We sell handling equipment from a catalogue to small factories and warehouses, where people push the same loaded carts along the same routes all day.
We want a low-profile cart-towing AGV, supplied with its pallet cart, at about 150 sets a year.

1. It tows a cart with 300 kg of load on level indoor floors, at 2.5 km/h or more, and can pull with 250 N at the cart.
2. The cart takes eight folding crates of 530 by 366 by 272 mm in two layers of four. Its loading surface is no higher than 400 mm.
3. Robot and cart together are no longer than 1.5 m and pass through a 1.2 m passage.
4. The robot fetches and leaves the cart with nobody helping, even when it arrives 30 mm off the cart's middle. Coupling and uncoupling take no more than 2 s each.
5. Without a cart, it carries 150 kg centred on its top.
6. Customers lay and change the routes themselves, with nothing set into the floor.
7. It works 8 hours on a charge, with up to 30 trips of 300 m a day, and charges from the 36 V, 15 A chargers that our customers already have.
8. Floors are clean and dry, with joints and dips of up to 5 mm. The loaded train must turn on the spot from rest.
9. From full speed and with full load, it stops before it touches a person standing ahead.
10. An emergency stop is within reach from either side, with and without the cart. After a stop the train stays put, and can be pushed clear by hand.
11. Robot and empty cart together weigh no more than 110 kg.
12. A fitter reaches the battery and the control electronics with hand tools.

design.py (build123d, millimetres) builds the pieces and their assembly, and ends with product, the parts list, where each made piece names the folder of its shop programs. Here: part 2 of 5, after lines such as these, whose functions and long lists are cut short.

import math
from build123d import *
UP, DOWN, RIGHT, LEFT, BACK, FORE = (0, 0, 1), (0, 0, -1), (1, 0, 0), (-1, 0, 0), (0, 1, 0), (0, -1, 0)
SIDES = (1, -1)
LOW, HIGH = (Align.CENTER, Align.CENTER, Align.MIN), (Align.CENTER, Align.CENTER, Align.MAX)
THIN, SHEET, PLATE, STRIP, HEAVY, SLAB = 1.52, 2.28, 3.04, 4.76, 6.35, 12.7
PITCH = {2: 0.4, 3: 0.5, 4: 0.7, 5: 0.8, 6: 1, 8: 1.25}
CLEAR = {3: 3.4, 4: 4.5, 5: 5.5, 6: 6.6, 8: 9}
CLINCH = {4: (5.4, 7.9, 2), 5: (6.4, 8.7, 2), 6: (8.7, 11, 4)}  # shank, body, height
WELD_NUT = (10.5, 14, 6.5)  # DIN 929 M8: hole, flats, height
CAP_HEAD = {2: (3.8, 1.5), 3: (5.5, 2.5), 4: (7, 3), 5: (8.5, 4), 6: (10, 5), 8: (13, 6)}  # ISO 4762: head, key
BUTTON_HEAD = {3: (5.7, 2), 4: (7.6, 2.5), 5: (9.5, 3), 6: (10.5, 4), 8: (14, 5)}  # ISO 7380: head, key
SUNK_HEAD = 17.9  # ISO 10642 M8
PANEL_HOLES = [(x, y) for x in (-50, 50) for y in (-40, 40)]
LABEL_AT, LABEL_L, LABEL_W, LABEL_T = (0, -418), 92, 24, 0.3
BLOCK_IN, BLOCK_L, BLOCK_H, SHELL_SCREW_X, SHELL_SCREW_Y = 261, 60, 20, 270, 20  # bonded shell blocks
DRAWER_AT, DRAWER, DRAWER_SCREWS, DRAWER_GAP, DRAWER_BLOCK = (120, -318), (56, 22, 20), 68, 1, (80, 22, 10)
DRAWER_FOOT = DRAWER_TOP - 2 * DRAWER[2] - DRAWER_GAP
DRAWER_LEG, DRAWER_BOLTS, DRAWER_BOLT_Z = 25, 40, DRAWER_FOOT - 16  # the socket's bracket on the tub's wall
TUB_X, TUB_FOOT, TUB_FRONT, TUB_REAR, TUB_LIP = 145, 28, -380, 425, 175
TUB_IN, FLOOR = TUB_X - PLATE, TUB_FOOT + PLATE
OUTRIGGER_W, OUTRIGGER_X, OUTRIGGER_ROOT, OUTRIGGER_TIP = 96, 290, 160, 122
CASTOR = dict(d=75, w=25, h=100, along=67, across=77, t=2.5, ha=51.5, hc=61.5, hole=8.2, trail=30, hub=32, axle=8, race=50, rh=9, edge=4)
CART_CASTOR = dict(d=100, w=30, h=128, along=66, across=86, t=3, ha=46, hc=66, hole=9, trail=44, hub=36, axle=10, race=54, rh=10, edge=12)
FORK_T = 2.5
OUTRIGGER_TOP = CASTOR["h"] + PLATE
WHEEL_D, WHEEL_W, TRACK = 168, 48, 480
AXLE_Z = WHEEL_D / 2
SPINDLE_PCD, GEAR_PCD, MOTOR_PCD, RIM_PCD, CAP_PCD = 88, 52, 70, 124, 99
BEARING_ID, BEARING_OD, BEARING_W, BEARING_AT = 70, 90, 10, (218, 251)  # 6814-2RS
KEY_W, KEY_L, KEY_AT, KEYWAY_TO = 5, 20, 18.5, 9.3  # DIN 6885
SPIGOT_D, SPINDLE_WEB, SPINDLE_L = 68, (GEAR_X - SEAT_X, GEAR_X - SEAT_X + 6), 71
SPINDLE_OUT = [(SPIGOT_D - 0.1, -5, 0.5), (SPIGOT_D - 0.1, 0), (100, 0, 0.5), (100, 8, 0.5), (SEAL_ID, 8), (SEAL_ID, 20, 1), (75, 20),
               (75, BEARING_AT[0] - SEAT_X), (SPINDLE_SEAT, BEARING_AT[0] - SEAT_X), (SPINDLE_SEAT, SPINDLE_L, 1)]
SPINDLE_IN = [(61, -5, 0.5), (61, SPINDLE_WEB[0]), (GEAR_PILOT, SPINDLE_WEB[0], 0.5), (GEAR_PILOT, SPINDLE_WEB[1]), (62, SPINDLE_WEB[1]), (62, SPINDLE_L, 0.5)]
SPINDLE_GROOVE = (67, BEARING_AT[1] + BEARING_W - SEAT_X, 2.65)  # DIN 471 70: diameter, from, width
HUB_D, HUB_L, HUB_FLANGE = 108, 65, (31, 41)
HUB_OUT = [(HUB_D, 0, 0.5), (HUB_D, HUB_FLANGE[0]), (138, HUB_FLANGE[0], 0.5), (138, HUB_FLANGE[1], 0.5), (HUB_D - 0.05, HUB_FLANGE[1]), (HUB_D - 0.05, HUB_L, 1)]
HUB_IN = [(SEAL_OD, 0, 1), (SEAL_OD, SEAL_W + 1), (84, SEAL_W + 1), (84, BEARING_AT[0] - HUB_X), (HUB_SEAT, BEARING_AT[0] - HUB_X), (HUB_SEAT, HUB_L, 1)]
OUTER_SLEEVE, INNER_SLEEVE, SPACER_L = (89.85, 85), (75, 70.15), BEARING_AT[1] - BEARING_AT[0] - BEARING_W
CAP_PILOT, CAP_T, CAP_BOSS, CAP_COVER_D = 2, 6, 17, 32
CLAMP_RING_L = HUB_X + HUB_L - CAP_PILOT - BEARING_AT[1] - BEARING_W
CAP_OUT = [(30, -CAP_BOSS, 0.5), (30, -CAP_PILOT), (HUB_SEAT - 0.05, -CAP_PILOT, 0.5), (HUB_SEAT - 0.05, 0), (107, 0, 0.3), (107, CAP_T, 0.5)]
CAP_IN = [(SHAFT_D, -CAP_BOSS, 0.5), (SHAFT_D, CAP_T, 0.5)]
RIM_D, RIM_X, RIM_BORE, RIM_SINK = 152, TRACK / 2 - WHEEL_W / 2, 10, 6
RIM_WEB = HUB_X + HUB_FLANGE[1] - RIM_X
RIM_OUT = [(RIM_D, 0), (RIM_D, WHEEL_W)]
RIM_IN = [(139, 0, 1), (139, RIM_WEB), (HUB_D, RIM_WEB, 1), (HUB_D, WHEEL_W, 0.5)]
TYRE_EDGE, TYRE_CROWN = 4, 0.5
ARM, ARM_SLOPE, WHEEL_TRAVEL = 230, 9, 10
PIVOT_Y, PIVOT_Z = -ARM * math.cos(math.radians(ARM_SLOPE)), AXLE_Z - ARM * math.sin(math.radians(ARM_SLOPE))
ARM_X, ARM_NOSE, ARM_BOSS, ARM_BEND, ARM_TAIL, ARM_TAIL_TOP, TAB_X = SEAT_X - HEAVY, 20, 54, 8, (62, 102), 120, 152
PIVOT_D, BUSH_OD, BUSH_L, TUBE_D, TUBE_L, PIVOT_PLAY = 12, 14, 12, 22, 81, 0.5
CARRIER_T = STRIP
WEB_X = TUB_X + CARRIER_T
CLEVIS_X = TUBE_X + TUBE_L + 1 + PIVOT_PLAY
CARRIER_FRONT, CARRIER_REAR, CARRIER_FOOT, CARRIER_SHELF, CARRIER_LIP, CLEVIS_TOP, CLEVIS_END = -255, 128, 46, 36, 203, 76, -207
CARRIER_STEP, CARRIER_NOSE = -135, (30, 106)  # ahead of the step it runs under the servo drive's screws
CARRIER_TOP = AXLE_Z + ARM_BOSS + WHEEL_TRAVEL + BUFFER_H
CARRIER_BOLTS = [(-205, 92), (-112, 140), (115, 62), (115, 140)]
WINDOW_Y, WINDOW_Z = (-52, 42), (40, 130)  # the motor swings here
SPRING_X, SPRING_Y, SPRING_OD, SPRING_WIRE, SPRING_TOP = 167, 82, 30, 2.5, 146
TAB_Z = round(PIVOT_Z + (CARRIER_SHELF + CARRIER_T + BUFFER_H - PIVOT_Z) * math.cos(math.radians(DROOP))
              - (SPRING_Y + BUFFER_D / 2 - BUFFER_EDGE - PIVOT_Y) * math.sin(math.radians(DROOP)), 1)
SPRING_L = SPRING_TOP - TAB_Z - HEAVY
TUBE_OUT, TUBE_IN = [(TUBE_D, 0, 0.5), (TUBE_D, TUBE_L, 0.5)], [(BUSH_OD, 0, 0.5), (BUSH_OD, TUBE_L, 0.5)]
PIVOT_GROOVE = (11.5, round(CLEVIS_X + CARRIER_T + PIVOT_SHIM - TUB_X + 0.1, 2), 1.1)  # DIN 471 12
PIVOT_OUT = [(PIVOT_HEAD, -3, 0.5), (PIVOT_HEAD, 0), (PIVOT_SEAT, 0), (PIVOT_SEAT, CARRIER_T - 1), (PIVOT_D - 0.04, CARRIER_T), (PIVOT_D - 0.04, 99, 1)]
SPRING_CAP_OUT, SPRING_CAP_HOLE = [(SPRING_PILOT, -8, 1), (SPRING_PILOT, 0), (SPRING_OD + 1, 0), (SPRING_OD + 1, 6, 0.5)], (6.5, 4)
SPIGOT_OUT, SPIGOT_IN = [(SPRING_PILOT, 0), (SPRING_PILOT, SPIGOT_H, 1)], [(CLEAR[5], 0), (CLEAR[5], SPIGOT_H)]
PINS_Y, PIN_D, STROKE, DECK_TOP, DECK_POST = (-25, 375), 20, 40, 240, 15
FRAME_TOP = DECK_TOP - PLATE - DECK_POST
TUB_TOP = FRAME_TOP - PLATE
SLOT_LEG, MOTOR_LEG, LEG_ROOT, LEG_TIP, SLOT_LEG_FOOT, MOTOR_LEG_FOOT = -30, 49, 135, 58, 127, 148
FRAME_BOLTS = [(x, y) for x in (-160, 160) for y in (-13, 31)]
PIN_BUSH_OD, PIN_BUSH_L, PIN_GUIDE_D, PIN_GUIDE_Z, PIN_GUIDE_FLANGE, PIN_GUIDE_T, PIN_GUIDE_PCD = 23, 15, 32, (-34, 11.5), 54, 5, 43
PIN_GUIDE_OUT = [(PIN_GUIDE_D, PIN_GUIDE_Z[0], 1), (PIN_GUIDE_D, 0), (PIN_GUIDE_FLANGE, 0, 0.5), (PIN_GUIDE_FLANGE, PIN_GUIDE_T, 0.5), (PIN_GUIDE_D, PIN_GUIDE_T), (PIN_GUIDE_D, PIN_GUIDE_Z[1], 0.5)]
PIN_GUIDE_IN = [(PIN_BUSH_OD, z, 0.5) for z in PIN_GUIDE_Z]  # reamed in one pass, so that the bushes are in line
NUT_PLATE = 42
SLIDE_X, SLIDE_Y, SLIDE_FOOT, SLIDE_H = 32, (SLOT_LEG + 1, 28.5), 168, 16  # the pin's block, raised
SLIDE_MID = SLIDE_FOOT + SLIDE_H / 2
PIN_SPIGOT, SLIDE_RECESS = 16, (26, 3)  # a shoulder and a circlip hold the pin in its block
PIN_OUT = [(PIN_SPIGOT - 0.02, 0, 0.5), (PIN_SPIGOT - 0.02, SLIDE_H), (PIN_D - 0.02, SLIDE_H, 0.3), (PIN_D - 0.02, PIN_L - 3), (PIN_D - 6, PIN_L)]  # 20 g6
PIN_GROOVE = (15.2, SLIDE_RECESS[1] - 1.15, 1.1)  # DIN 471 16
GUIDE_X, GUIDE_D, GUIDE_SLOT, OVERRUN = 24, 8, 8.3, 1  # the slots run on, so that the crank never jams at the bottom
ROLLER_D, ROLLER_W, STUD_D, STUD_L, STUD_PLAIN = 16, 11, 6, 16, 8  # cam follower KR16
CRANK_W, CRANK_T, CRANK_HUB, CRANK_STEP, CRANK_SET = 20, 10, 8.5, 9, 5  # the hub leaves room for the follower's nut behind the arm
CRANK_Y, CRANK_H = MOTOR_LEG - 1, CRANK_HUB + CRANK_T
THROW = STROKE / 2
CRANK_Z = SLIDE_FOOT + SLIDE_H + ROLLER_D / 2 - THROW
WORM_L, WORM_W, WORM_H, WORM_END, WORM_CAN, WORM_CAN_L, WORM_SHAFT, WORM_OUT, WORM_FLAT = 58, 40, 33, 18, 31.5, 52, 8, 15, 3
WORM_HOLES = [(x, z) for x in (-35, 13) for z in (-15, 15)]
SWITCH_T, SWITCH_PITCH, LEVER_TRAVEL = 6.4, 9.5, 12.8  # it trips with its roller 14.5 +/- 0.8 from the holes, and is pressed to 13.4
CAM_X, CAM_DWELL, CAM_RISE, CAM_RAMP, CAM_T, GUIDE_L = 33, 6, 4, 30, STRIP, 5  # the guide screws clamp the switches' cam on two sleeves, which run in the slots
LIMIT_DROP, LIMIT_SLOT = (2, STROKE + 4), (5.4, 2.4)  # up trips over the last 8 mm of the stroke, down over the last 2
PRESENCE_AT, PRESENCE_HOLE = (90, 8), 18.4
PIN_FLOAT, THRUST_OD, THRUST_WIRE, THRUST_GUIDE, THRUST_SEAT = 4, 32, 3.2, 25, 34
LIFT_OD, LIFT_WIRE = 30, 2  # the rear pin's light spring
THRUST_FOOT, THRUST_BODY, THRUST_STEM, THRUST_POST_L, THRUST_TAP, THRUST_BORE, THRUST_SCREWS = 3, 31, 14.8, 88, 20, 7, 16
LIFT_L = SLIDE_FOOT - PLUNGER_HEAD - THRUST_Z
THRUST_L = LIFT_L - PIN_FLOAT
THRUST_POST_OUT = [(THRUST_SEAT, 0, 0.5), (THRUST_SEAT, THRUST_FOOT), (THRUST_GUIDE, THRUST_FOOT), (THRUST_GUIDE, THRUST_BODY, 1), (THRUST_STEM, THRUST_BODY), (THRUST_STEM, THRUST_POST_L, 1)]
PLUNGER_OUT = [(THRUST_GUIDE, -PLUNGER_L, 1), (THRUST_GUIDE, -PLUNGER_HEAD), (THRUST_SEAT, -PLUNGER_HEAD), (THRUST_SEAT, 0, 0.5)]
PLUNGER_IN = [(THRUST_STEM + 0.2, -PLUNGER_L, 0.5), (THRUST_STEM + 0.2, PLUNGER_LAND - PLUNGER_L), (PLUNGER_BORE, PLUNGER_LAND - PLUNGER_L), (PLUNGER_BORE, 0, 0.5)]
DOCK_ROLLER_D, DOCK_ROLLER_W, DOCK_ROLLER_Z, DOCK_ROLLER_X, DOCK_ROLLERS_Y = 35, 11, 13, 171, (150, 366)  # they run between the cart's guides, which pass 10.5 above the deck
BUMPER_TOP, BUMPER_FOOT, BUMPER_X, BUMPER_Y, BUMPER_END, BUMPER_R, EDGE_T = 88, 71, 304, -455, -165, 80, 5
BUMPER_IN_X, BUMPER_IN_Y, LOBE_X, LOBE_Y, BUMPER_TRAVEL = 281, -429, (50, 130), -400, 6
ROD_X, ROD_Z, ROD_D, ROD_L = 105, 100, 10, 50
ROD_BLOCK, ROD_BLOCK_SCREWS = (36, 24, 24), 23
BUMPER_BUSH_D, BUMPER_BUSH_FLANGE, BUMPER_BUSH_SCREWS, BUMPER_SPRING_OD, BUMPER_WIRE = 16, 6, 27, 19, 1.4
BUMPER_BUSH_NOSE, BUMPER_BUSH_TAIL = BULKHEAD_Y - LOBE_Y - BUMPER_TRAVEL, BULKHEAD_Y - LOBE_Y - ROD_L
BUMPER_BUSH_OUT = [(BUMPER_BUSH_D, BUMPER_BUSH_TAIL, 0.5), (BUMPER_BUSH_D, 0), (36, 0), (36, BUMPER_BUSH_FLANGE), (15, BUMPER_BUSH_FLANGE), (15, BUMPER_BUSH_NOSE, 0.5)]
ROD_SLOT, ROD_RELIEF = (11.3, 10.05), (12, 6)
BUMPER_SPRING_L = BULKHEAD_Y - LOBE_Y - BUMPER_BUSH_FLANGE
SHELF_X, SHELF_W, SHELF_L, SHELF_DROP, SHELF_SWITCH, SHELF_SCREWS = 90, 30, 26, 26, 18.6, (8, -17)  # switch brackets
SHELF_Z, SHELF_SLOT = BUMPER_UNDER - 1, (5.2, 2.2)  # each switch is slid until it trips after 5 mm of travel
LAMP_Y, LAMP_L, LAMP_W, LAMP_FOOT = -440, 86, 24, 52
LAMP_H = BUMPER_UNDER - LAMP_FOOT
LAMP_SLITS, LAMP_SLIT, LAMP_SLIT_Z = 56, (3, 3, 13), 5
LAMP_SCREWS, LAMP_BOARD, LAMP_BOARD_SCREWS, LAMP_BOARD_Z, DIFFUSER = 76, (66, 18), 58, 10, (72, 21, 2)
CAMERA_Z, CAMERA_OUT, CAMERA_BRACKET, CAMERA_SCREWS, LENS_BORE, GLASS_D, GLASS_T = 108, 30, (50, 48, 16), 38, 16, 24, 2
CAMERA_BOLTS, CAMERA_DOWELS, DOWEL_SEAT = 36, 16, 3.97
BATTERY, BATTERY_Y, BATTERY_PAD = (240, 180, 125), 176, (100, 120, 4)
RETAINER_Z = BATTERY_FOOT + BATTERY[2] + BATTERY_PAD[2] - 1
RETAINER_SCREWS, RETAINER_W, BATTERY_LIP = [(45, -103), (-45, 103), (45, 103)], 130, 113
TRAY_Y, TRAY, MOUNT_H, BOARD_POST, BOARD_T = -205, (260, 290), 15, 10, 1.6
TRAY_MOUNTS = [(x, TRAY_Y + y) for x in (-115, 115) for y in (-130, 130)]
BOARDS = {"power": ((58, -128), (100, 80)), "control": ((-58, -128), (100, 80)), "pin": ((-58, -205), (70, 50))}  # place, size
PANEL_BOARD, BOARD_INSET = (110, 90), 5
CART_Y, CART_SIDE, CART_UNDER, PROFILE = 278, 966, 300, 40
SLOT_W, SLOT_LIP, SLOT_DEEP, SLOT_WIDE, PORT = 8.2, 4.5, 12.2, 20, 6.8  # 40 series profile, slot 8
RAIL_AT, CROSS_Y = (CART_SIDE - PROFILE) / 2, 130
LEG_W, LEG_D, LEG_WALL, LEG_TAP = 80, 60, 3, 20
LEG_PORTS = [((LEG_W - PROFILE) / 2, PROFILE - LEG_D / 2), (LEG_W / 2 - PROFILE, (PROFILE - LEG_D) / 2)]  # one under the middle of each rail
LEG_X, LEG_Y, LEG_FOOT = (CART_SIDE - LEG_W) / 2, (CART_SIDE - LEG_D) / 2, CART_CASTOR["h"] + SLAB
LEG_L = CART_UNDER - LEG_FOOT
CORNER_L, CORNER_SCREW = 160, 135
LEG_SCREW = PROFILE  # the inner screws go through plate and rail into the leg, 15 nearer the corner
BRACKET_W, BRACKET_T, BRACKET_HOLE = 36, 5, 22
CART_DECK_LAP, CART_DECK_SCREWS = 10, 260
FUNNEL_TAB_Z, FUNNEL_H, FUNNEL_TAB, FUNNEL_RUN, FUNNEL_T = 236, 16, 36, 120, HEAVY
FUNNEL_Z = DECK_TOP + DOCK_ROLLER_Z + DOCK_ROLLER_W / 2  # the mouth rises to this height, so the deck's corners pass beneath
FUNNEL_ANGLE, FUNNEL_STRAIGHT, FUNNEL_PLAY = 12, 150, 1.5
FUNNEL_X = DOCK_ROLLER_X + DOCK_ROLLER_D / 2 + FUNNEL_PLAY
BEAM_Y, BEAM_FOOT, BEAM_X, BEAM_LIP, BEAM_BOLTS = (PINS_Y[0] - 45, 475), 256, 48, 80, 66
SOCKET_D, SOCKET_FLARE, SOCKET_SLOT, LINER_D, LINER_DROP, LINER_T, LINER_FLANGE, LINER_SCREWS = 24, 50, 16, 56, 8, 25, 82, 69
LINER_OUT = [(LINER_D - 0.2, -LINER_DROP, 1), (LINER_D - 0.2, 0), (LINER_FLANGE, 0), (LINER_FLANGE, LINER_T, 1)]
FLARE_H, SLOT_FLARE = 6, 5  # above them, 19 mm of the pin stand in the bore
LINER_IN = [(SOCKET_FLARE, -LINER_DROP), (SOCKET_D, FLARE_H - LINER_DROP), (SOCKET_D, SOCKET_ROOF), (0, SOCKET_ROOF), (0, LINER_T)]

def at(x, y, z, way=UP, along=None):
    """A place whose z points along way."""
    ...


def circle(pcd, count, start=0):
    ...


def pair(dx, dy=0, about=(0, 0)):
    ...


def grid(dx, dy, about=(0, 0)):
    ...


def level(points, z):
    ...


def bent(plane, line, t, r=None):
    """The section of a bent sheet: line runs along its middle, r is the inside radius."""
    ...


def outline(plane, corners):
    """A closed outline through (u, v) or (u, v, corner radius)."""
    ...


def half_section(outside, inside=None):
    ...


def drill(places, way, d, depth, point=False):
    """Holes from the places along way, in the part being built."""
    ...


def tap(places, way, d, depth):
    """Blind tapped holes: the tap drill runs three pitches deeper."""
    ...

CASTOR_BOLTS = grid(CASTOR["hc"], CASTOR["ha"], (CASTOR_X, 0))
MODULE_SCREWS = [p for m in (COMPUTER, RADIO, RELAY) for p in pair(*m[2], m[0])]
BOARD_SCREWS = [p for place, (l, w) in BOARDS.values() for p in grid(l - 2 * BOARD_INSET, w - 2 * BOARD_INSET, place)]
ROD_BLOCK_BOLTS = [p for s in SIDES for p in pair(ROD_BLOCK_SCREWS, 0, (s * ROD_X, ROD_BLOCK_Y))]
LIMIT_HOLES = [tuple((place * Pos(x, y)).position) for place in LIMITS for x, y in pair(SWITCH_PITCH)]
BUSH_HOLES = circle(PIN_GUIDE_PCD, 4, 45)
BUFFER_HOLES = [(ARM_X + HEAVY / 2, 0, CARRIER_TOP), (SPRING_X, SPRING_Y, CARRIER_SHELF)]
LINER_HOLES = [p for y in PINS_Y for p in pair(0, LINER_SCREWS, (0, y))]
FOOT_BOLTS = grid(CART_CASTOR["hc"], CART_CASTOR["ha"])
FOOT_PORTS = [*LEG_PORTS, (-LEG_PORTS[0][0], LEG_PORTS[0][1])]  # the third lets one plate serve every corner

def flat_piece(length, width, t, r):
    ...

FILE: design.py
def make_outrigger():
    y, z = (OUTRIGGER_W - PLATE) / 2, OUTRIGGER_TOP - PLATE / 2
    with BuildPart() as outrigger:
        extrude(bent(Plane.YZ.offset(TUB_X), [(-y, OUTRIGGER_ROOT), (-y, z), (y, z), (y, OUTRIGGER_ROOT)], PLATE), OUTRIGGER_X - TUB_X, dir=RIGHT)
        extrude(outline(Plane.XZ, [(TUB_X, CASTOR["h"]), (OUTRIGGER_X, CASTOR["h"]), (OUTRIGGER_X, OUTRIGGER_TIP, 5), (TUB_X + 15, OUTRIGGER_ROOT), (TUB_X, OUTRIGGER_ROOT)]),
                OUTRIGGER_W, both=True, mode=Mode.INTERSECT)
        drill(level(CASTOR_BOLTS, OUTRIGGER_TOP), DOWN, WELD_NUT[0], PLATE)
        drill(level(pair(0, 2 * SHELL_SCREW_Y, (SHELL_SCREW_X, 0)), OUTRIGGER_TOP), DOWN, 7, PLATE)
    return outrigger.part


def make_battery_tray():
    t = THIN
    x, y, z, top = BATTERY[0] / 2 + 2 + t / 2, BATTERY[1] / 2 + 2 + t / 2, FLOOR + t / 2, RETAINER_Z - t / 2
    with BuildPart() as tray:
        extrude(bent(Plane.YZ, [(-BATTERY_LIP, top), (-y, top), (-y, z), (y, z), (y, top), (BATTERY_LIP, top)], t), RETAINER_W / 2, both=True)
        extrude(bent(Plane.XZ, [(-x, z + 25), (-x, z), (x, z), (x, z + 25)], t), y - 8, both=True)
        drill(level(RETAINER_SCREWS, RETAINER_Z), DOWN, CLINCH[5][0], t)
    return tray.part


def make_battery_retainer():
    with BuildPart() as retainer:
        with BuildSketch():
            RectangleRounded(RETAINER_W, 2 * BATTERY_LIP, 8)
            with Locations(*RETAINER_SCREWS):
                Circle(3, mode=Mode.SUBTRACT)
        extrude(amount=SHEET)
    return retainer.part


def make_battery_pad():
    return flat_piece(*BATTERY_PAD, 5)


def make_electronics_tray():
    with BuildPart() as tray:
        with BuildSketch():
            with Locations((0, TRAY_Y)):
                RectangleRounded(*TRAY, 10)
            for places, d in ((TRAY_MOUNTS, CLEAR[4]), (MODULE_SCREWS, CLINCH[4][0]), (BOARD_SCREWS, 4.2)):
                with Locations(*places):
                    Circle(d / 2, mode=Mode.SUBTRACT)
        extrude(amount=PLATE)
    return tray.part


def make_drawer_bracket():
    t, wall = SHEET, TUB_IN - DRAWER_AT[0]
    with BuildPart() as bracket:
        extrude(bent(Plane.XZ, [(-DRAWER[1] / 2, -t / 2), (wall - t / 2, -t / 2), (wall - t / 2, -DRAWER_LEG)], t), DRAWER_BLOCK[0] / 2, both=True)
        drill(level(pair(0, DRAWER_SCREWS), 0), DOWN, CLINCH[4][0], t)
        drill(level(pair(0, DRAWER_BOLTS, (wall, 0)), DRAWER_BOLT_Z - DRAWER_FOOT), LEFT, CLINCH[4][0], t)
    return bracket.part


def bare_board(size, holes=None):
    with BuildPart() as board:
        with BuildSketch():
            Rectangle(*size)
            with Locations(*(holes or grid(size[0] - 2 * BOARD_INSET, size[1] - 2 * BOARD_INSET))):
                Circle(1.6, mode=Mode.SUBTRACT)
        extrude(amount=BOARD_T)
    return board.part


def make_power_board():
    return bare_board(BOARDS["power"][1])


def make_control_board():
    return bare_board(BOARDS["control"][1])


def make_pin_driver_board():
    return bare_board(BOARDS["pin"][1])


def make_panel_board():
    return bare_board(PANEL_BOARD, PANEL_HOLES)


def make_lamp_board():
    return bare_board(LAMP_BOARD, pair(LAMP_BOARD_SCREWS))


# ---------------------------------------------------------------- drive module

def make_right_carrier():
    t = CARRIER_T
    x, top, shelf, front, clevis = TUB_X + t / 2, CARRIER_TOP + t / 2, CARRIER_SHELF + t / 2, CARRIER_FRONT + t / 2, CLEVIS_X + t / 2
    start, root, (low, high), web = CARRIER_STEP, CARRIER_TOP - 2 * t, CARRIER_NOSE, Plane.YZ.offset(TUB_X)
    with BuildPart() as carrier:
        extrude(bent(Plane.XY.offset(low), [(x, CARRIER_REAR), (x, front), (clevis, front), (clevis, CLEVIS_END)], t), root - low, dir=UP)
        extrude(outline(web, [(CARRIER_FRONT, high), (start, high, 12), (start, root), (CARRIER_FRONT, root)]), CLEVIS_X + t - TUB_X, dir=RIGHT, mode=Mode.SUBTRACT)
        extrude(outline(Plane.XZ, [(WEB_X + 10, high), (CLEVIS_X - 10, CLEVIS_TOP), (CLEVIS_X + t, CLEVIS_TOP), (CLEVIS_X + t, high)]), -CARRIER_FRONT, both=True, mode=Mode.SUBTRACT)
        extrude(outline(web, [(CLEVIS_END, low), (CARRIER_REAR, low), (CARRIER_REAR, CARRIER_FOOT), (WINDOW_Y[0], CARRIER_FOOT)]), t, dir=RIGHT, mode=Mode.SUBTRACT)
        extrude(bent(Plane.XZ.offset(-start), [(x, root - t), (x, top), (CARRIER_LIP, top)], t), CARRIER_REAR - start, dir=BACK)
        extrude(outline(Plane.XY.offset(CARRIER_TOP), [(WEB_X + 20, start), (CARRIER_LIP, start), (CARRIER_LIP, -30)]), t, dir=UP, mode=Mode.SUBTRACT)
        extrude(bent(Plane.XZ.offset(-WINDOW_Y[1]), [(x, CARRIER_FOOT + t), (x, shelf), (SPRING_X + 15, shelf)], t), CARRIER_REAR - WINDOW_Y[1], dir=BACK)
        extrude(outline(web, [(WINDOW_Y[0], CARRIER_SHELF), (WINDOW_Y[1], CARRIER_SHELF), (WINDOW_Y[1], WINDOW_Z[1], 6), (WINDOW_Y[0], WINDOW_Z[1], 6)]),
                t, dir=RIGHT, mode=Mode.SUBTRACT)
        drill([(TUB_X, y, z) for y, z in CARRIER_BOLTS], RIGHT, CLEAR[8], t)
        drill([(TUB_X, PIVOT_Y, PIVOT_Z)], RIGHT, PIVOT_D, CLEVIS_X + t - TUB_X)  # reamed in line after bending
        drill(BUFFER_HOLES, UP, 4, t)
        drill([(SPRING_X, SPRING_Y, CARRIER_TOP)], UP, CLINCH[6][0], t)
    return carrier.part


def make_left_carrier():
    with BuildPart() as carrier:
        add(make_right_carrier().mirror(Plane.YZ))
    return carrier.part


def make_right_arm():
    t = HEAVY
    relief = TAB_Z + t + ARM_BEND + 6
    lean = math.radians(ARM_SLOPE), math.asin((ARM_BOSS - ARM_NOSE) / ARM)
    upper, lower = (Vector(-math.sin(a), math.cos(a)) * s for s, a in ((1, lean[0] + lean[1]), (-1, lean[0] - lean[1])))
    pivot, axle = Vector(PIVOT_Y, PIVOT_Z), Vector(0, AXLE_Z)
    with BuildPart() as arm:
        with BuildSketch(Plane.YZ.offset(ARM_X)):
            with Locations(pivot):
                Circle(ARM_NOSE)
            with Locations(axle):
                Circle(ARM_BOSS)
            Polygon(pivot + lower * ARM_NOSE, axle + lower * ARM_BOSS, axle + upper * ARM_BOSS, pivot + upper * ARM_NOSE, align=None)
            Polygon((0, relief), (ARM_TAIL[1], relief), (ARM_TAIL[1], ARM_TAIL_TOP), (ARM_BOSS / 2, AXLE_Z + 0.85 * ARM_BOSS), align=None)
            for places, d in (([pivot], TUBE_D + 0.2), ([axle], SPIGOT_D + 0.4), ([axle + Vector(p) for p in circle(SPINDLE_PCD, 4)], CLEAR[6])):
                with Locations(*places):
                    Circle(d / 2, mode=Mode.SUBTRACT)
        extrude(amount=t)
        extrude(bent(Plane.XZ.offset(-ARM_TAIL[0]), [(ARM_X + t / 2, relief + 1), (ARM_X + t / 2, TAB_Z + t / 2), (TAB_X, TAB_Z + t / 2)], t, ARM_BEND), ARM_TAIL[1] - ARM_TAIL[0], dir=BACK)
        drill([(SPRING_X, SPRING_Y, TAB_Z)], UP, 5, t)
    return arm.part


def make_left_arm():
    with BuildPart() as arm:
        add(make_right_arm().mirror(Plane.YZ))
    return arm.part


def turned(outside, inside=None, ring_groove=None):
    with BuildPart() as piece:
        revolve(half_section(outside, inside), Axis.Z)
        if ring_groove:
            root, start, width = ring_groove
            revolve(half_section([(root + 8, start), (root + 8, start + width)], [(root, start), (root, start + width)]), Axis.Z, mode=Mode.SUBTRACT)
    return piece.part


def make_pivot_tube():
    return turned(TUBE_OUT, TUBE_IN)


def make_pivot_pin():
    return turned(PIVOT_OUT, None, PIVOT_GROOVE)


def make_spring_cap():
    with BuildPart() as cap:
        revolve(half_section(SPRING_CAP_OUT), Axis.Z)
        drill([(0, 0, SPRING_CAP_OUT[-1][1])], DOWN, *SPRING_CAP_HOLE)
    return cap.part


def make_spring_spigot():
    return turned(SPIGOT_OUT, SPIGOT_IN)


def coil(outer, wire, length):
    with BuildPart() as spring:
        Cylinder(outer / 2, length, align=LOW)
        Cylinder(outer / 2 - wire, length, align=LOW, mode=Mode.SUBTRACT)
    return spring.part


def make_suspension_spring():
    return coil(SPRING_OD, SPRING_WIRE, SPRING_L)


def make_spindle():
    with BuildPart() as spindle:
        add(turned(SPINDLE_OUT, SPINDLE_IN, SPINDLE_GROOVE))
        drill(level(circle(SPINDLE_PCD, 4), 0), UP, 6, 8)
        drill(level(circle(GEAR_PCD, 4, 45), SPINDLE_WEB[0]), UP, CLEAR[5], SPINDLE_WEB[1] - SPINDLE_WEB[0])
    return spindle.part


def make_hub():
    with BuildPart() as hub:
        revolve(half_section(HUB_OUT, HUB_IN), Axis.Z)
        drill(level(circle(RIM_PCD, 8), HUB_FLANGE[0]), UP, 5, HUB_FLANGE[1] - HUB_FLANGE[0])
        tap(level(circle(CAP_PCD, 6), HUB_L), DOWN, 4, 12)
    return hub.part


def sleeve(length, diameters=OUTER_SLEEVE):
    return [[(d, 0, 0.3), (d, length, 0.3)] for d in diameters]


def make_inner_spacer():
    return turned(*sleeve(SPACER_L, INNER_SLEEVE))


def make_bearing_spacer():
    return turned(*sleeve(SPACER_L))


def make_clamp_ring():
    return turned(*sleeve(CLAMP_RING_L))


def make_hub_cap():
    with BuildPart() as cap:
        revolve(half_section(CAP_OUT, CAP_IN), Axis.Z)
        with Locations((KEYWAY_TO / 2, 0, -CAP_BOSS)):
            Box(KEYWAY_TO, KEY_W, CAP_BOSS + CAP_T, align=LOW, mode=Mode.SUBTRACT)
        drill(level(circle(CAP_PCD, 6), 0), UP, CLEAR[4], CAP_T)
    return cap.part


def make_hub_cover():
    """Seals the shaft's end and the keyway."""
    with BuildPart() as cover:
        Cylinder(CAP_COVER_D / 2, LABEL_T, align=LOW)
    return cover.part


JACKING = circle(RIM_PCD, 2, 22.5)


def make_rim():
    with BuildPart() as rim:
        revolve(half_section(RIM_OUT, RIM_IN), Axis.Z)
        drill(level(circle(RIM_PCD, 8), WHEEL_W), DOWN, CLEAR[5], WHEEL_W - RIM_WEB)
        drill(level(circle(RIM_PCD, 8), WHEEL_W), DOWN, RIM_BORE, RIM_SINK)
        drill(level(JACKING, WHEEL_W), DOWN, 6, WHEEL_W - RIM_WEB)
    return rim.part


def make_tyre():
    with BuildPart() as tyre:
        shoulder = WHEEL_D / 2 - TYRE_CROWN
        revolve(outline(Plane.XZ, [(RIM_D / 2, 0), (shoulder, 0, TYRE_EDGE), (WHEEL_D / 2, WHEEL_W / 2), (shoulder, WHEEL_W, TYRE_EDGE), (RIM_D / 2, WHEEL_W)]), Axis.Z)
    return tyre.part


# ---------------------------------------------------------------- coupling

def make_coupling_frame():
    t = PLATE
    top, front, rear, ear = FRAME_TOP - t / 2, SLOT_LEG - t / 2, MOTOR_LEG + t / 2, TUB_LIP - 2
    with BuildPart() as frame:
        extrude(bent(Plane.YZ, [(front, SLOT_LEG_FOOT), (front, top), (rear, top), (rear, MOTOR_LEG_FOOT)], t), LEG_ROOT, both=True)
        for y, foot in ((front, SLOT_LEG_FOOT), (rear, MOTOR_LEG_FOOT)):
            for s in SIDES:
                extrude(outline(Plane.XZ.offset(-y), [(s * LEG_TIP, foot), (s * LEG_ROOT, foot), (s * LEG_ROOT, FRAME_TOP - 25)]), t, both=True, mode=Mode.SUBTRACT)
        with BuildSketch(Plane.XY.offset(TUB_TOP)):
            with Locations((0, (front + rear) / 2)):
                RectangleRounded(2 * ear, rear - front - 3 * t - 4, 5)
        extrude(amount=t)
        for places, d in (([(0, 0)], PIN_GUIDE_D + 0.4), (BUSH_HOLES, CLEAR[5]), (FRAME_BOLTS, 7), ([PRESENCE_AT], PRESENCE_HOLE)):
            drill(level(places, FRAME_TOP), DOWN, d, t)
        with BuildSketch(Plane.XZ.offset(-SLOT_LEG)):
            with Locations(*pair(2 * GUIDE_X, 0, (0, SLIDE_MID - THROW - OVERRUN / 2))):
                SlotOverall(STROKE + OVERRUN + GUIDE_D + 0.1, GUIDE_SLOT, rotation=90)
            with Locations(*[(x, z) for x, _, z in LIMIT_HOLES]):
                SlotOverall(*LIMIT_SLOT)
        extrude(amount=t, mode=Mode.SUBTRACT)
        drill([(x, SLOT_LEG, CRANK_Z + z) for x, z in WORM_HOLES], FORE, 6, t)  # a key reaches the motor's screws
        drill([(x, MOTOR_LEG, CRANK_Z + z) for x, z in WORM_HOLES], BACK, CLEAR[4], t)
        drill([(0, MOTOR_LEG, CRANK_Z)], BACK, 14, t)
    return frame.part


def make_nut_plate():
    with BuildPart() as plate:
        with BuildSketch():
            RectangleRounded(NUT_PLATE, NUT_PLATE, 5)
        extrude(amount=HEAVY)
        drill([(0, 0, 0)], UP, PIN_GUIDE_D + 0.6, HEAVY)
        drill(level(BUSH_HOLES, 0), UP, 5, HEAVY)
    return plate.part


def make_pin_guide():
    with BuildPart() as guide:
        revolve(half_section(PIN_GUIDE_OUT, PIN_GUIDE_IN), Axis.Z)
        drill(level(BUSH_HOLES, 0), UP, CLEAR[5], PIN_GUIDE_T)
    return guide.part


def make_coupling_pin():
    return turned(PIN_OUT, None, PIN_GROOVE)


SLIDE_GUIDES = [(s * GUIDE_X, SLIDE_Y[0], SLIDE_H / 2) for s in SIDES]


def make_pin_block():
    with BuildPart() as block:
        with BuildSketch():
            with Locations((0, sum(SLIDE_Y) / 2)):
                RectangleRounded(2 * SLIDE_X, SLIDE_Y[1] - SLIDE_Y[0], 2)
            Circle(PIN_SPIGOT / 2, mode=Mode.SUBTRACT)
        extrude(amount=SLIDE_H)
        chamfer(block.edges().filter_by(GeomType.CIRCLE).filter_by(lambda e: e.radius > 5).sort_by(Axis.Z)[-1], 0.5)
        tap(SLIDE_GUIDES, BACK, 5, 13)
        drill([(0, 0, 0)], UP, *SLIDE_RECESS)
    return block.part


def make_switch_cam():
    end = CAM_DWELL + CAM_RISE / math.tan(math.radians(CAM_RAMP))
    half = [(CAM_X - CAM_RISE, -end), (CAM_X, -CAM_DWELL), (CAM_X, CAM_DWELL), (CAM_X - CAM_RISE, end)]
    with BuildPart() as cam:
        extrude(outline(Plane.XY, [*half, *((-x, -y) for x, y in half)]), CAM_T, dir=UP)
        drill(level(pair(2 * GUIDE_X), 0), UP, CLEAR[5], CAM_T)
    return cam.part


def make_crank():
    with BuildPart() as crank:
        with BuildSketch():
            SlotCenterPoint((0, THROW / 2), (0, THROW), CRANK_W)
            Circle(WORM_SHAFT / 2, mode=Mode.SUBTRACT)
            with Locations((0, THROW)):
                Circle(STUD_D / 2, mode=Mode.SUBTRACT)
        extrude(amount=CRANK_H)
        with Locations((0, CRANK_STEP, 0)):
            Box(CRANK_W, 2 * THROW, CRANK_HUB, align=(Align.CENTER, Align.MIN, Align.MIN), mode=Mode.SUBTRACT)
        drill([(CRANK_W / 2, 0, CRANK_SET)], LEFT, 6, CRANK_W / 2)
    return crank.part


def make_thrust_spring():
    return coil(THRUST_OD, THRUST_WIRE, THRUST_L)


def make_thrust_post():
    with BuildPart() as post:
        revolve(half_section(THRUST_POST_OUT), Axis.Z)
        drill([(0, 0, 0)], UP, THRUST_BORE, THRUST_POST_L - THRUST_TAP, point=True)
        drill([(0, 0, THRUST_POST_L)], DOWN, 6, THRUST_TAP)
        tap(level(pair(THRUST_SCREWS), 0), UP, 4, 10)
    return post.part


def make_thrust_plunger():
    return turned(PLUNGER_OUT, PLUNGER_IN)


def make_lift_spring():
    return coil(LIFT_OD, LIFT_WIRE, LIFT_L)


# ---------------------------------------------------------------- bumper, lamp and camera

def make_bumper_carrier():
    half = [(BUMPER_X, BUMPER_Y, BUMPER_R), (BUMPER_X, BUMPER_END), (BUMPER_IN_X, BUMPER_END, 8), (BUMPER_IN_X, BUMPER_IN_Y, 55),
            (LOBE_X[1] + 25, BUMPER_IN_Y, 20), (LOBE_X[1], LOBE_Y, 5), (LOBE_X[0], LOBE_Y, 5), (LOBE_X[0], BUMPER_IN_Y, 8)]
    with BuildPart() as carrier:
        extrude(outline(Plane.XY, [*half, *((-c[0], *c[1:]) for c in half[::-1])]), HEAVY, dir=UP)
        drill(level(ROD_BLOCK_BOLTS, 0), UP, CLEAR[5], HEAVY)
        drill(level(pair(LAMP_SCREWS, 0, (0, LAMP_Y)), 0), UP, CLEAR[3], HEAVY)
    return carrier.part


def make_bumper_block():
    with BuildPart() as block:
        with BuildSketch():
            RectangleRounded(*ROD_BLOCK[:2], 2)
        extrude(amount=ROD_BLOCK[2])
        drill(level(pair(ROD_BLOCK_SCREWS), 0), UP, 5, ROD_BLOCK[2])
        drill([(0, ROD_BLOCK[1] / 2, ROD_Z - BUMPER_TOP)], FORE, 8, ROD_BLOCK[1])
    return block.part

def make_bumper_bush():
    with BuildPart() as bush:
        revolve(half_section(BUMPER_BUSH_OUT), Axis.Z)
        with BuildSketch():
            SlotOverall(*ROD_SLOT)
        extrude(amount=ROD_L, both=True, mode=Mode.SUBTRACT)
        drill([(0, 0, BUMPER_BUSH_TAIL)], UP, *ROD_RELIEF)
        drill(level(pair(0, BUMPER_BUSH_SCREWS), 0), UP, 4, BUMPER_BUSH_FLANGE)
    return bush.part


def make_bumper_spring():
    return coil(BUMPER_SPRING_OD, BUMPER_WIRE, BUMPER_SPRING_L)


SHELF_HOLES = pair(SWITCH_PITCH, 0, (0, -SHELF_SWITCH))


def make_switch_bracket():
    with BuildPart() as bracket:
        extrude(bent(Plane.YZ, [(-SHELF_L, -THIN / 2), (-THIN / 2, -THIN / 2), (-THIN / 2, -SHELF_DROP)], THIN), SHELF_W / 2, both=True)
        with BuildSketch():
            with Locations(*SHELF_HOLES):
                SlotOverall(*SHELF_SLOT, rotation=90)
        extrude(amount=-THIN, mode=Mode.SUBTRACT)
        drill([(s * SHELF_SCREWS[0], 0, SHELF_SCREWS[1]) for s in SIDES], FORE, CLEAR[4], THIN)
    return bracket.part


def make_lamp_housing():
    with BuildPart() as housing:
        with BuildSketch():
            RectangleRounded(LAMP_L, LAMP_W, 3)
        extrude(amount=LAMP_H)
        with BuildSketch():
            RectangleRounded(DIFFUSER[0] + 0.4, DIFFUSER[1] + 0.4, 2)
        extrude(amount=DIFFUSER[2], mode=Mode.SUBTRACT)
        Box(LAMP_BOARD[0] + 1, LAMP_BOARD[1] + 1, LAMP_BOARD_Z, align=LOW, mode=Mode.SUBTRACT)
        Box(LAMP_BOARD_SCREWS - 9, LAMP_BOARD[1] + 1, LAMP_H - 2, align=LOW, mode=Mode.SUBTRACT)
        with Locations((0, LAMP_W / 2, LAMP_BOARD_Z - 1)):  # the plug comes in from behind, along the board's back
            Box(LAMP_BOARD_SCREWS - 9, 8, LAMP_H - LAMP_BOARD_Z - 1, align=LOW, mode=Mode.SUBTRACT)
        with Locations(*level(pair(LAMP_SLITS, 0, (0, (LAMP_SLIT[1] - LAMP_W) / 2)), LAMP_SLIT_Z)):  # the light shows ahead through two slits
            Box(*LAMP_SLIT, align=LOW, mode=Mode.SUBTRACT)
        drill(level(pair(LAMP_BOARD_SCREWS), LAMP_BOARD_Z), UP, 4, 7)  # heat-set inserts M3
        drill(level(pair(LAMP_SCREWS), LAMP_H), DOWN, 4, 8)
    return housing.part


def make_lamp_diffuser():
    return flat_piece(*DIFFUSER, 2)


CAMERA_REAR = CAMERA_OUT, CAMERA_BRACKET[2] / 2


def make_camera_bracket():
    w, l, h = CAMERA_BRACKET
    with BuildPart() as bracket:
        with BuildSketch():
            with Locations((0, CAMERA_OUT - l / 2)):
                RectangleRounded(w, l, 2)
            Circle(LENS_BORE / 2, mode=Mode.SUBTRACT)
        extrude(amount=h)
        drill([(0, 0, 0)], UP, GLASS_D + 1, GLASS_T)
        drill(level(pair(CAMERA_SCREWS), 0), UP, 3, h)
        tap([(x, *CAMERA_REAR) for x, _ in pair(CAMERA_BOLTS)], FORE, 4, 10)
        drill([(x, *CAMERA_REAR) for x, _ in pair(CAMERA_DOWELS)], FORE, DOWEL_SEAT, 8, point=True)
    return bracket.part


# ---------------------------------------------------------------- cart

def t_slot(grow=0):
    """The slot's outline, open toward +y, with the profile's face at y = 0."""
    half = [(SLOT_W / 2, 0), (SLOT_W / 2, -SLOT_LIP), (SLOT_WIDE / 2, -SLOT_LIP), (SLOT_WIDE / 2, -8), (SLOT_WIDE / 2 + 8 - SLOT_DEEP, -SLOT_DEEP)]
    if grow:
        half = [(SLOT_WIDE / 2 + grow, 0), (SLOT_WIDE / 2 + grow, -8 - grow / 2), (half[-1][0] + grow / 2, -SLOT_DEEP - grow)]
    return outline(Plane.XY, [*half, *((-x, y) for x, y in half[::-1])])


def rail_section():
    """Closed on its -x face."""
    slot = t_slot()
    with BuildSketch() as section:
        RectangleRounded(PROFILE, PROFILE, 3)
        with Locations(*[Rot(0, 0, turn) * Pos(0, PROFILE / 2) for turn in (0, 180, 270)]):
            add(slot, mode=Mode.SUBTRACT)
        with GridLocations(PROFILE - 10, PROFILE - 10, 2, 2):
            RectangleRounded(6, 6, 1, mode=Mode.SUBTRACT)
        Circle(PORT / 2, mode=Mode.SUBTRACT)
    return section.sketch


CROSS_RAIL_L = CART_SIDE - 2 * PROFILE
RAIL_HOLES = [(0, PROFILE / 2, s * (CART_SIDE / 2 - LEG_SCREW)) for s in SIDES]


def make_frame_rail():
    section = rail_section()
    with BuildPart() as rail:
        extrude(section, CART_SIDE / 2, both=True)
        for s in SIDES:  # mitres
            split(bisect_by=Plane((0, 0, s * RAIL_AT), z_dir=(1, 0, s)), keep=Keep.BOTTOM)
        drill(RAIL_HOLES, FORE, CLEAR[8], PROFILE)
    return rail.part


def make_cross_rail():
    section = rail_section()
    with BuildPart() as rail:
        extrude(section, CROSS_RAIL_L / 2, both=True)
    return rail.part


def leg_section():
    """Smooth outside, with a slot in each inner face, in line with the rails above."""
    slot, housing = t_slot(), t_slot(LEG_WALL)
    faces = [Pos((LEG_W - PROFILE) / 2, LEG_D / 2), Pos(-LEG_W / 2, (PROFILE - LEG_D) / 2) * Rot(0, 0, 90)]
    with BuildSketch() as section:
        RectangleRounded(LEG_W, LEG_D, 3)
        Rectangle(LEG_W - 2 * LEG_WALL, LEG_D - 2 * LEG_WALL, mode=Mode.SUBTRACT)
        with Locations(*[(x, 0) for x, _ in LEG_PORTS]):
            Rectangle(LEG_WALL, LEG_D)
        with Locations(*faces):
            add(housing)
            add(slot, mode=Mode.SUBTRACT)
        with Locations(*LEG_PORTS):
            Circle(PORT / 2 + LEG_WALL + 0.6)
            Circle(PORT / 2, mode=Mode.SUBTRACT)
    return section.sketch


def make_cart_leg():
    section = leg_section()
    with BuildPart() as leg:
        extrude(section, LEG_L / 2, both=True, dir=UP)
        for way in (UP, DOWN):  # for the screws through the rails, and those of the foot plate
            drill(level(LEG_PORTS, -way[2] * LEG_L / 2), way, 8, LEG_TAP)
    return leg.part


def make_foot_plate():
    with BuildPart() as plate:
        with BuildSketch():
            RectangleRounded(CART_CASTOR["across"], CART_CASTOR["along"], 6)
        extrude(amount=SLAB)
        drill(level(FOOT_BOLTS, 0), UP, 8, SLAB)
        with Locations(*[at(x, y, 0, DOWN) for x, y in FOOT_PORTS]):
            CounterSinkHole(CLEAR[8] / 2, SUNK_HEAD / 2 + 0.05, SLAB, 90)
    return plate.part


CORNER_HOLES, LEG_HOLES = ([(s, PROFILE / 2), (PROFILE / 2, s)] for s in (CORNER_SCREW, LEG_SCREW))


def make_corner_plate():
    with BuildPart() as plate:
        extrude(outline(Plane.XY, [(0, 0, 3), (CORNER_L, 0, 3), (CORNER_L, PROFILE, 3), (PROFILE, PROFILE, 3), (PROFILE, CORNER_L, 3), (0, CORNER_L, 3)]), PLATE, dir=UP)
        drill(level(CORNER_HOLES, 0), UP, CLEAR[6], PLATE)
        drill(level(LEG_HOLES, 0), UP, CLEAR[8], PLATE)
    return plate.part


CART_DECK_HOLES = grid(2 * CART_DECK_SCREWS, 2 * CROSS_Y)


def make_cart_deck():
    with BuildPart() as deck:
        with BuildSketch():
            RectangleRounded(CROSS_RAIL_L - 3, CROSS_RAIL_L - 3, 3)
            for turn in (0, 90):  # laps on the rails, between the corner plates
                RectangleRounded(CROSS_RAIL_L + 2 * CART_DECK_LAP, CART_SIDE - 2 * CORNER_L - 3, 3, rotation=turn)
            with Locations(*CART_DECK_HOLES):
                Circle(CLEAR[6] / 2, mode=Mode.SUBTRACT)
        extrude(amount=PLATE)
    return deck.part


FUNNEL_HOLES = [(LEG_X - LEG_W / 2, s * RAIL_AT, FUNNEL_TAB_Z - FUNNEL_Z) for s in SIDES]
FUNNEL_THREADS = [(FUNNEL_X + FUNNEL_T, s * CROSS_Y, CART_UNDER - BRACKET_HOLE - FUNNEL_Z) for s in SIDES]


def make_funnel_guide():
    x, y, inner, low = LEG_X - LEG_W / 2 - FUNNEL_T / 2, CART_SIDE / 2 - 2, FUNNEL_X + FUNNEL_T / 2, FUNNEL_TAB_Z - FUNNEL_Z
    ramp = y - FUNNEL_TAB - FUNNEL_RUN - FUNNEL_STRAIGHT
    mouth, knee = Vector(x, y - FUNNEL_TAB), Vector(inner + ramp * math.tan(math.radians(FUNNEL_ANGLE)), FUNNEL_STRAIGHT + ramp)
    steep = knee - mouth
    middle = [(-CART_SIDE, low), (12, low), (steep.length - 12, 0), (CART_SIDE, 0)]
    band = outline(Plane(mouth, steep, steep.cross(Vector(UP))), [(u, z + s * FUNNEL_H / 2) for s in (-1, 1) for u, z in middle[::-s]])
    with BuildPart() as guide:
        extrude(bent(Plane.XY, [(x, y), mouth, knee, (inner, FUNNEL_STRAIGHT), (inner, 0)], FUNNEL_T, 8), FUNNEL_H - low, both=True)
        extrude(band, CART_SIDE, both=True, mode=Mode.INTERSECT)
        mirror(about=Plane.XZ)
        with Locations(*[(inner, s * CROSS_Y, 0) for s in SIDES]):  # ears for the brackets under the cross rails
            Box(FUNNEL_T, BRACKET_W - 8, CART_UNDER - FUNNEL_Z - 8, align=LOW)
        drill(FUNNEL_HOLES, LEFT, CLEAR[6] + 0.4, FUNNEL_T)
        drill(FUNNEL_THREADS, LEFT, 6, FUNNEL_T)
    return guide.part


BEAM_HOLES = grid(2 * BEAM_BOLTS, 2 * CROSS_Y, (0, CART_Y))


def make_socket_beam():
    t = PLATE
    half = [(BEAM_X, BEAM_FOOT + t / 2), (BEAM_X, CART_UNDER - t / 2), (BEAM_LIP, CART_UNDER - t / 2)]
    with BuildPart() as beam:
        extrude(bent(Plane.XZ.offset(-BEAM_Y[0]), [*((-x, z) for x, z in half[::-1]), *half], t), BEAM_Y[1] - BEAM_Y[0], dir=BACK)
        drill([(0, y, BEAM_FOOT) for y in PINS_Y], UP, LINER_D, t)
        drill(level(LINER_HOLES, BEAM_FOOT), UP, CLEAR[5], t)
        drill(level(BEAM_HOLES, CART_UNDER), DOWN, CLEAR[8], t)
    return beam.part


def make_round_liner():
    with BuildPart() as liner:
        revolve(half_section(LINER_OUT, LINER_IN), Axis.Z)
        drill(level(pair(0, LINER_SCREWS), 0), UP, CLEAR[5], LINER_T)
    return liner.part


def make_slotted_liner():
    with BuildPart() as liner:
        revolve(half_section(LINER_OUT), Axis.Z)
        with BuildSketch(Plane.XY.offset(-LINER_DROP)):
            SlotCenterToCenter(SOCKET_SLOT, SOCKET_D, rotation=90)
        extrude(amount=LINER_DROP + LINER_T, mode=Mode.SUBTRACT)
        chamfer(liner.faces().sort_by(Axis.Z)[0].inner_wires()[0].edges(), SLOT_FLARE)
        drill(level(pair(0, LINER_SCREWS), 0), UP, CLEAR[5], LINER_T)
    return liner.part


# ---------------------------------------------------------------- standard parts

def socket_screw(d, length, head, key, depth):
    tip = min(0.6 * PITCH[d], 0.8)
    with BuildPart() as screw:
        revolve(half_section([(d, -length, tip), (d, 0), *head]), Axis.Z)
        with BuildSketch(Plane.XY.offset(head[-1][1])):
            RegularPolygon(key / 2, 6, major_radius=False)
        extrude(amount=-depth, mode=Mode.SUBTRACT)
    return screw.part


def make_cap_screw(d, length):
    head, key = CAP_HEAD[d]
    return socket_screw(d, length, [(head, 0), (head, d, 0.08 * d)], key, 0.55 * d)


def make_button_screw(d, length):
    head, key = BUTTON_HEAD[d]
    return socket_screw(d, length, [(head, 0), (head, 0.08 * d), (0.88 * head, 0.24 * d), (0.68 * head, 0.43 * d), (0.48 * head, 0.55 * d)], key, 0.35 * d)


def make_sunk_screw(d, length):
    with BuildPart() as screw:
        revolve(half_section([(d, -length, 0.8), (d, (d - SUNK_HEAD) / 2), (SUNK_HEAD, 0)]), Axis.Z)
        with BuildSketch():
            RegularPolygon(2.5, 6, major_radius=False)
        extrude(amount=-3, mode=Mode.SUBTRACT)
    return screw.part


def make_set_screw(d, length):
    with BuildPart() as screw:
        revolve(half_section([(d, -length, 0.6 * PITCH[d]), (d, 0)]), Axis.Z)
        with BuildSketch():
            RegularPolygon(d / 4, 6, major_radius=False)
        extrude(amount=-d / 2, mode=Mode.SUBTRACT)
    return screw.part


def make_nut(d, flats, height):
    with BuildPart() as nut:
        with BuildSketch():
            RegularPolygon(flats / 2, 6, major_radius=False)
            Circle(d / 2, mode=Mode.SUBTRACT)
        extrude(amount=height)
    return nut.part


def make_locknut(d, flats, metal, height):
    """ISO 7040"""
    with BuildPart() as nut:
        add(make_nut(d, flats, metal))
        revolve(half_section([(flats - 0.5, metal), (flats - 0.5, height, 0.5)], [(d, metal), (d, height)]), Axis.Z)
    return nut.part


def make_hex_bolt(d, length, flats, height):
    with BuildPart() as bolt:
        with BuildSketch():
            RegularPolygon(flats / 2, 6, major_radius=False)
        extrude(amount=height)
        revolve(half_section([(d, -length, 0.6), (d, 0)]), Axis.Z)
    return bolt.part


def make_clinch_nut(d):
    shank, body, height = CLINCH[d]
    return turned([(shank, -0.9), (shank, 0), (body, 0), (body, height)], [(d, -0.9), (d, height)])


def make_weld_nut():
    pilot, flats, height = WELD_NUT
    with BuildPart() as nut:
        add(make_nut(8, flats, height))
        revolve(half_section([(pilot - 0.1, -0.9), (pilot - 0.1, 0)], [(8, -0.9), (8, 0)]), Axis.Z)
    return nut.part


def ring(outer, inner, start, end):
    return turned([(outer, start), (outer, end)], [(inner, start), (inner, end)])


def make_shoulder_screw(d, length, m, thread, neck, head, height, key):
    with BuildPart() as screw:
        revolve(half_section([(m, -thread, 0.6 * PITCH[m]), (m, -neck), (0.76 * m, -neck), (0.76 * m, 0), (d - 0.04, 0, 0.03 * d), (d - 0.04, length),
                              (head, length), (head, length + height, 0.04 * head)]), Axis.Z)
        with BuildSketch(Plane.XY.offset(length + height)):
            RegularPolygon(key / 2, 6, major_radius=False)
        extrude(amount=-0.6 * height, mode=Mode.SUBTRACT)
    return screw.part


def make_standoff(d, length, stud, flats, depth):
    with BuildPart() as standoff:
        with BuildSketch():
            RegularPolygon(flats / 2, 6, major_radius=False)
        extrude(amount=length)
        revolve(half_section([(d, -stud, 0.6 * PITCH[d]), (d, 0)]), Axis.Z)
        drill([(0, 0, length)], DOWN, d, depth)
    return standoff.part


def make_circlip(root, t, lug, back, hole, gap):
    inner, across = root / 2, gap / 2 + hole
    with BuildPart() as clip:
        with BuildSketch():
            with Locations((0, 0.2 * back)):
                Circle(inner + 0.8 * back)
            with Locations((-across, -0.6 * inner), (across, -0.6 * inner)):
                Rectangle(2 * hole, inner + lug, align=(Align.CENTER, Align.MAX))
            Circle(inner + lug, mode=Mode.INTERSECT)
            Circle(inner, mode=Mode.SUBTRACT)
            Rectangle(gap, inner + 2 * lug, align=(Align.CENTER, Align.MAX), mode=Mode.SUBTRACT)
            with Locations(*pair(2 * across, 0, (0, -math.sqrt((inner + lug - hole) ** 2 - across**2)))):
                Circle(hole / 2, mode=Mode.SUBTRACT)
        extrude(amount=t)
    return clip.part


def make_slot_nut(d):
    half = [(6.75, 0), (6.75, -4), (4.35, -6.4)]
    with BuildPart() as nut:
        extrude(outline(Plane.YZ.offset(-8), [*half, *((-y, z) for y, z in half[::-1]), (-3.9, 0), (-3.9, 1.2), (3.9, 1.2), (3.9, 0)]), 22, dir=RIGHT)
        with Locations((11.6, 0, -5.95)):  # the sprung ball
            Sphere(1.75)
        drill([(0, 0, 2)], DOWN, d, 9)
    return nut.part


def make_corner_bracket():
    with BuildPart() as bracket:
        extrude(outline(Plane.XZ, [(0, 0), (PROFILE, 0), (PROFILE, BRACKET_T), (BRACKET_T, PROFILE), (0, PROFILE)]), BRACKET_W / 2, both=True)
        with Locations((BRACKET_T, 0, BRACKET_T)):
            Box(PROFILE, BRACKET_W - 6, PROFILE, align=(Align.MIN, Align.CENTER, Align.MIN), mode=Mode.SUBTRACT)
        drill([(BRACKET_HOLE, 0, 0)], UP, CLEAR[6], BRACKET_T)
        drill([(0, 0, BRACKET_HOLE)], RIGHT, CLEAR[6], BRACKET_T)
    return bracket.part


def make_castor_plate(c, lock=False):
    floor = c["t"] + c["rh"] + FORK_T
    with BuildPart() as plate:
        with BuildSketch():
            RectangleRounded(c["along"], c["across"], 2.5 * c["t"])
            with GridLocations(c["ha"], c["hc"], 2, 2):
                Circle(c["hole"] / 2, mode=Mode.SUBTRACT)
        extrude(amount=-c["t"])
        race, pin = -c["t"] - 0.45 * c["rh"], c["axle"] + 2  # upper ball race, and the king pin riveted under the fork
        revolve(half_section([(1.2 * c["axle"], -floor - 0.2 - 0.3 * c["axle"]), (1.6 * c["axle"] + 2, -floor - 0.2), (pin, -floor - 0.2), (pin, race),
                              (0.92 * c["race"], race), (0.72 * c["race"], -c["t"])]), Axis.Z)
        if lock:  # the lever that locks the swivel
            edge, z = c["across"] / 2, -c["t"] - FORK_T / 2
            extrude(bent(Plane.YZ, [(edge - 12, z), (edge + 6, z), (edge + 18, 14)], FORK_T), 5, both=True)
            with Locations((0, edge + 19, 16)):
                Sphere(8)
    return plate.part


def make_castor_fork(c):
    top, axle = -c["t"] - c["rh"], c["d"] / 2 - c["h"]
    with BuildPart() as fork:
        with BuildSketch(Plane.YZ):  # bent sheet: a crown and two legs
            with Locations((0, top - c["h"])):
                RectangleRounded(c["hub"] + 2 * FORK_T, 2 * c["h"], 2.5 * FORK_T)
                RectangleRounded(c["hub"], 2 * c["h"] - 2 * FORK_T, 1.5 * FORK_T, mode=Mode.SUBTRACT)
        extrude(amount=c["d"], both=True)
        tip, r = 1.3 * c["axle"], c["race"] / 2
        extrude(outline(Plane.XZ, [(-r, top), (-c["trail"] - tip, axle - tip, 0.6 * tip), (tip / 2 - c["trail"], axle - tip, 0.6 * tip), (r, top - c["rh"]), (r, top)]),
                c["d"], both=True, mode=Mode.INTERSECT)
        with Locations((0, 0, top)):  # lower ball race
            Cone(r, 0.92 * r, 0.5 * c["rh"], align=LOW)
            Cylinder(c["axle"] / 2 + 1.1, 3 * c["rh"], mode=Mode.SUBTRACT)
        with Locations(at(-c["trail"], 0, axle, BACK)):
            Cylinder(c["axle"] / 2, c["hub"] + 2 * FORK_T)
        for side in SIDES:  # bolt head and nut
            with BuildSketch(Plane((-c["trail"], side * (c["hub"] / 2 + FORK_T), axle), RIGHT, (0, side, 0))):
                RegularPolygon(0.8 * c["axle"], 6, major_radius=False)
            extrude(amount=0.65 * c["axle"])
    return fork.part


def make_castor_wheel(c):
    r, w, hub, boss = c["d"] / 2, c["w"] / 2, c["hub"] / 2 - 0.2, 0.9 * c["axle"] + 2
    half = [(c["axle"] / 2 + 0.1, hub), (boss, hub), (boss, 0.4 * w), (0.66 * r, 0.4 * w), (0.66 * r, w), (r, w, c["edge"])]
    middle = (-c["trail"], 0, r - c["h"])
    with BuildPart() as wheel:
        revolve(outline(Plane(middle), [*half, *((p[0], -p[1], *p[2:]) for p in half[::-1])]), Axis(middle, BACK))
    return wheel.part


def make_dock_stud():
    top = DOCK_ROLLER_Z + DOCK_ROLLER_W
    with BuildPart() as stud:
        with BuildSketch():
            RegularPolygon(5, 6, major_radius=False)
        extrude(amount=DOCK_ROLLER_Z - 1)
        revolve(half_section([(6, -14, 0.6), (6, 0), (8, 0), (8, DOCK_ROLLER_Z - 1), (10, DOCK_ROLLER_Z - 1), (10, DOCK_ROLLER_Z - 0.1), (8, DOCK_ROLLER_Z - 0.1),
                              (8, top + 0.1), (12, top + 0.1), (12, top + 1.5, 0.5)]), Axis.Z)
    return stud.part


def make_dock_roller():
    ends = DOCK_ROLLER_Z, DOCK_ROLLER_Z + DOCK_ROLLER_W
    return turned([(DOCK_ROLLER_D, z, 1) for z in ends], [(8.06, z) for z in ends])


def make_bearing_inner():
    return turned([(77.2, 0), (77.2, BEARING_W)], [(BEARING_ID, 0, 0.4), (BEARING_ID, BEARING_W, 0.4)])


def make_bearing_outer():
    """With its balls and seals."""
    return turned([(BEARING_OD, 0, 0.4), (BEARING_OD, BEARING_W, 0.4)], [(83, 0), (83, 0.5), (77.3, 0.5), (77.3, BEARING_W - 0.5), (83, BEARING_W - 0.5), (83, BEARING_W)])
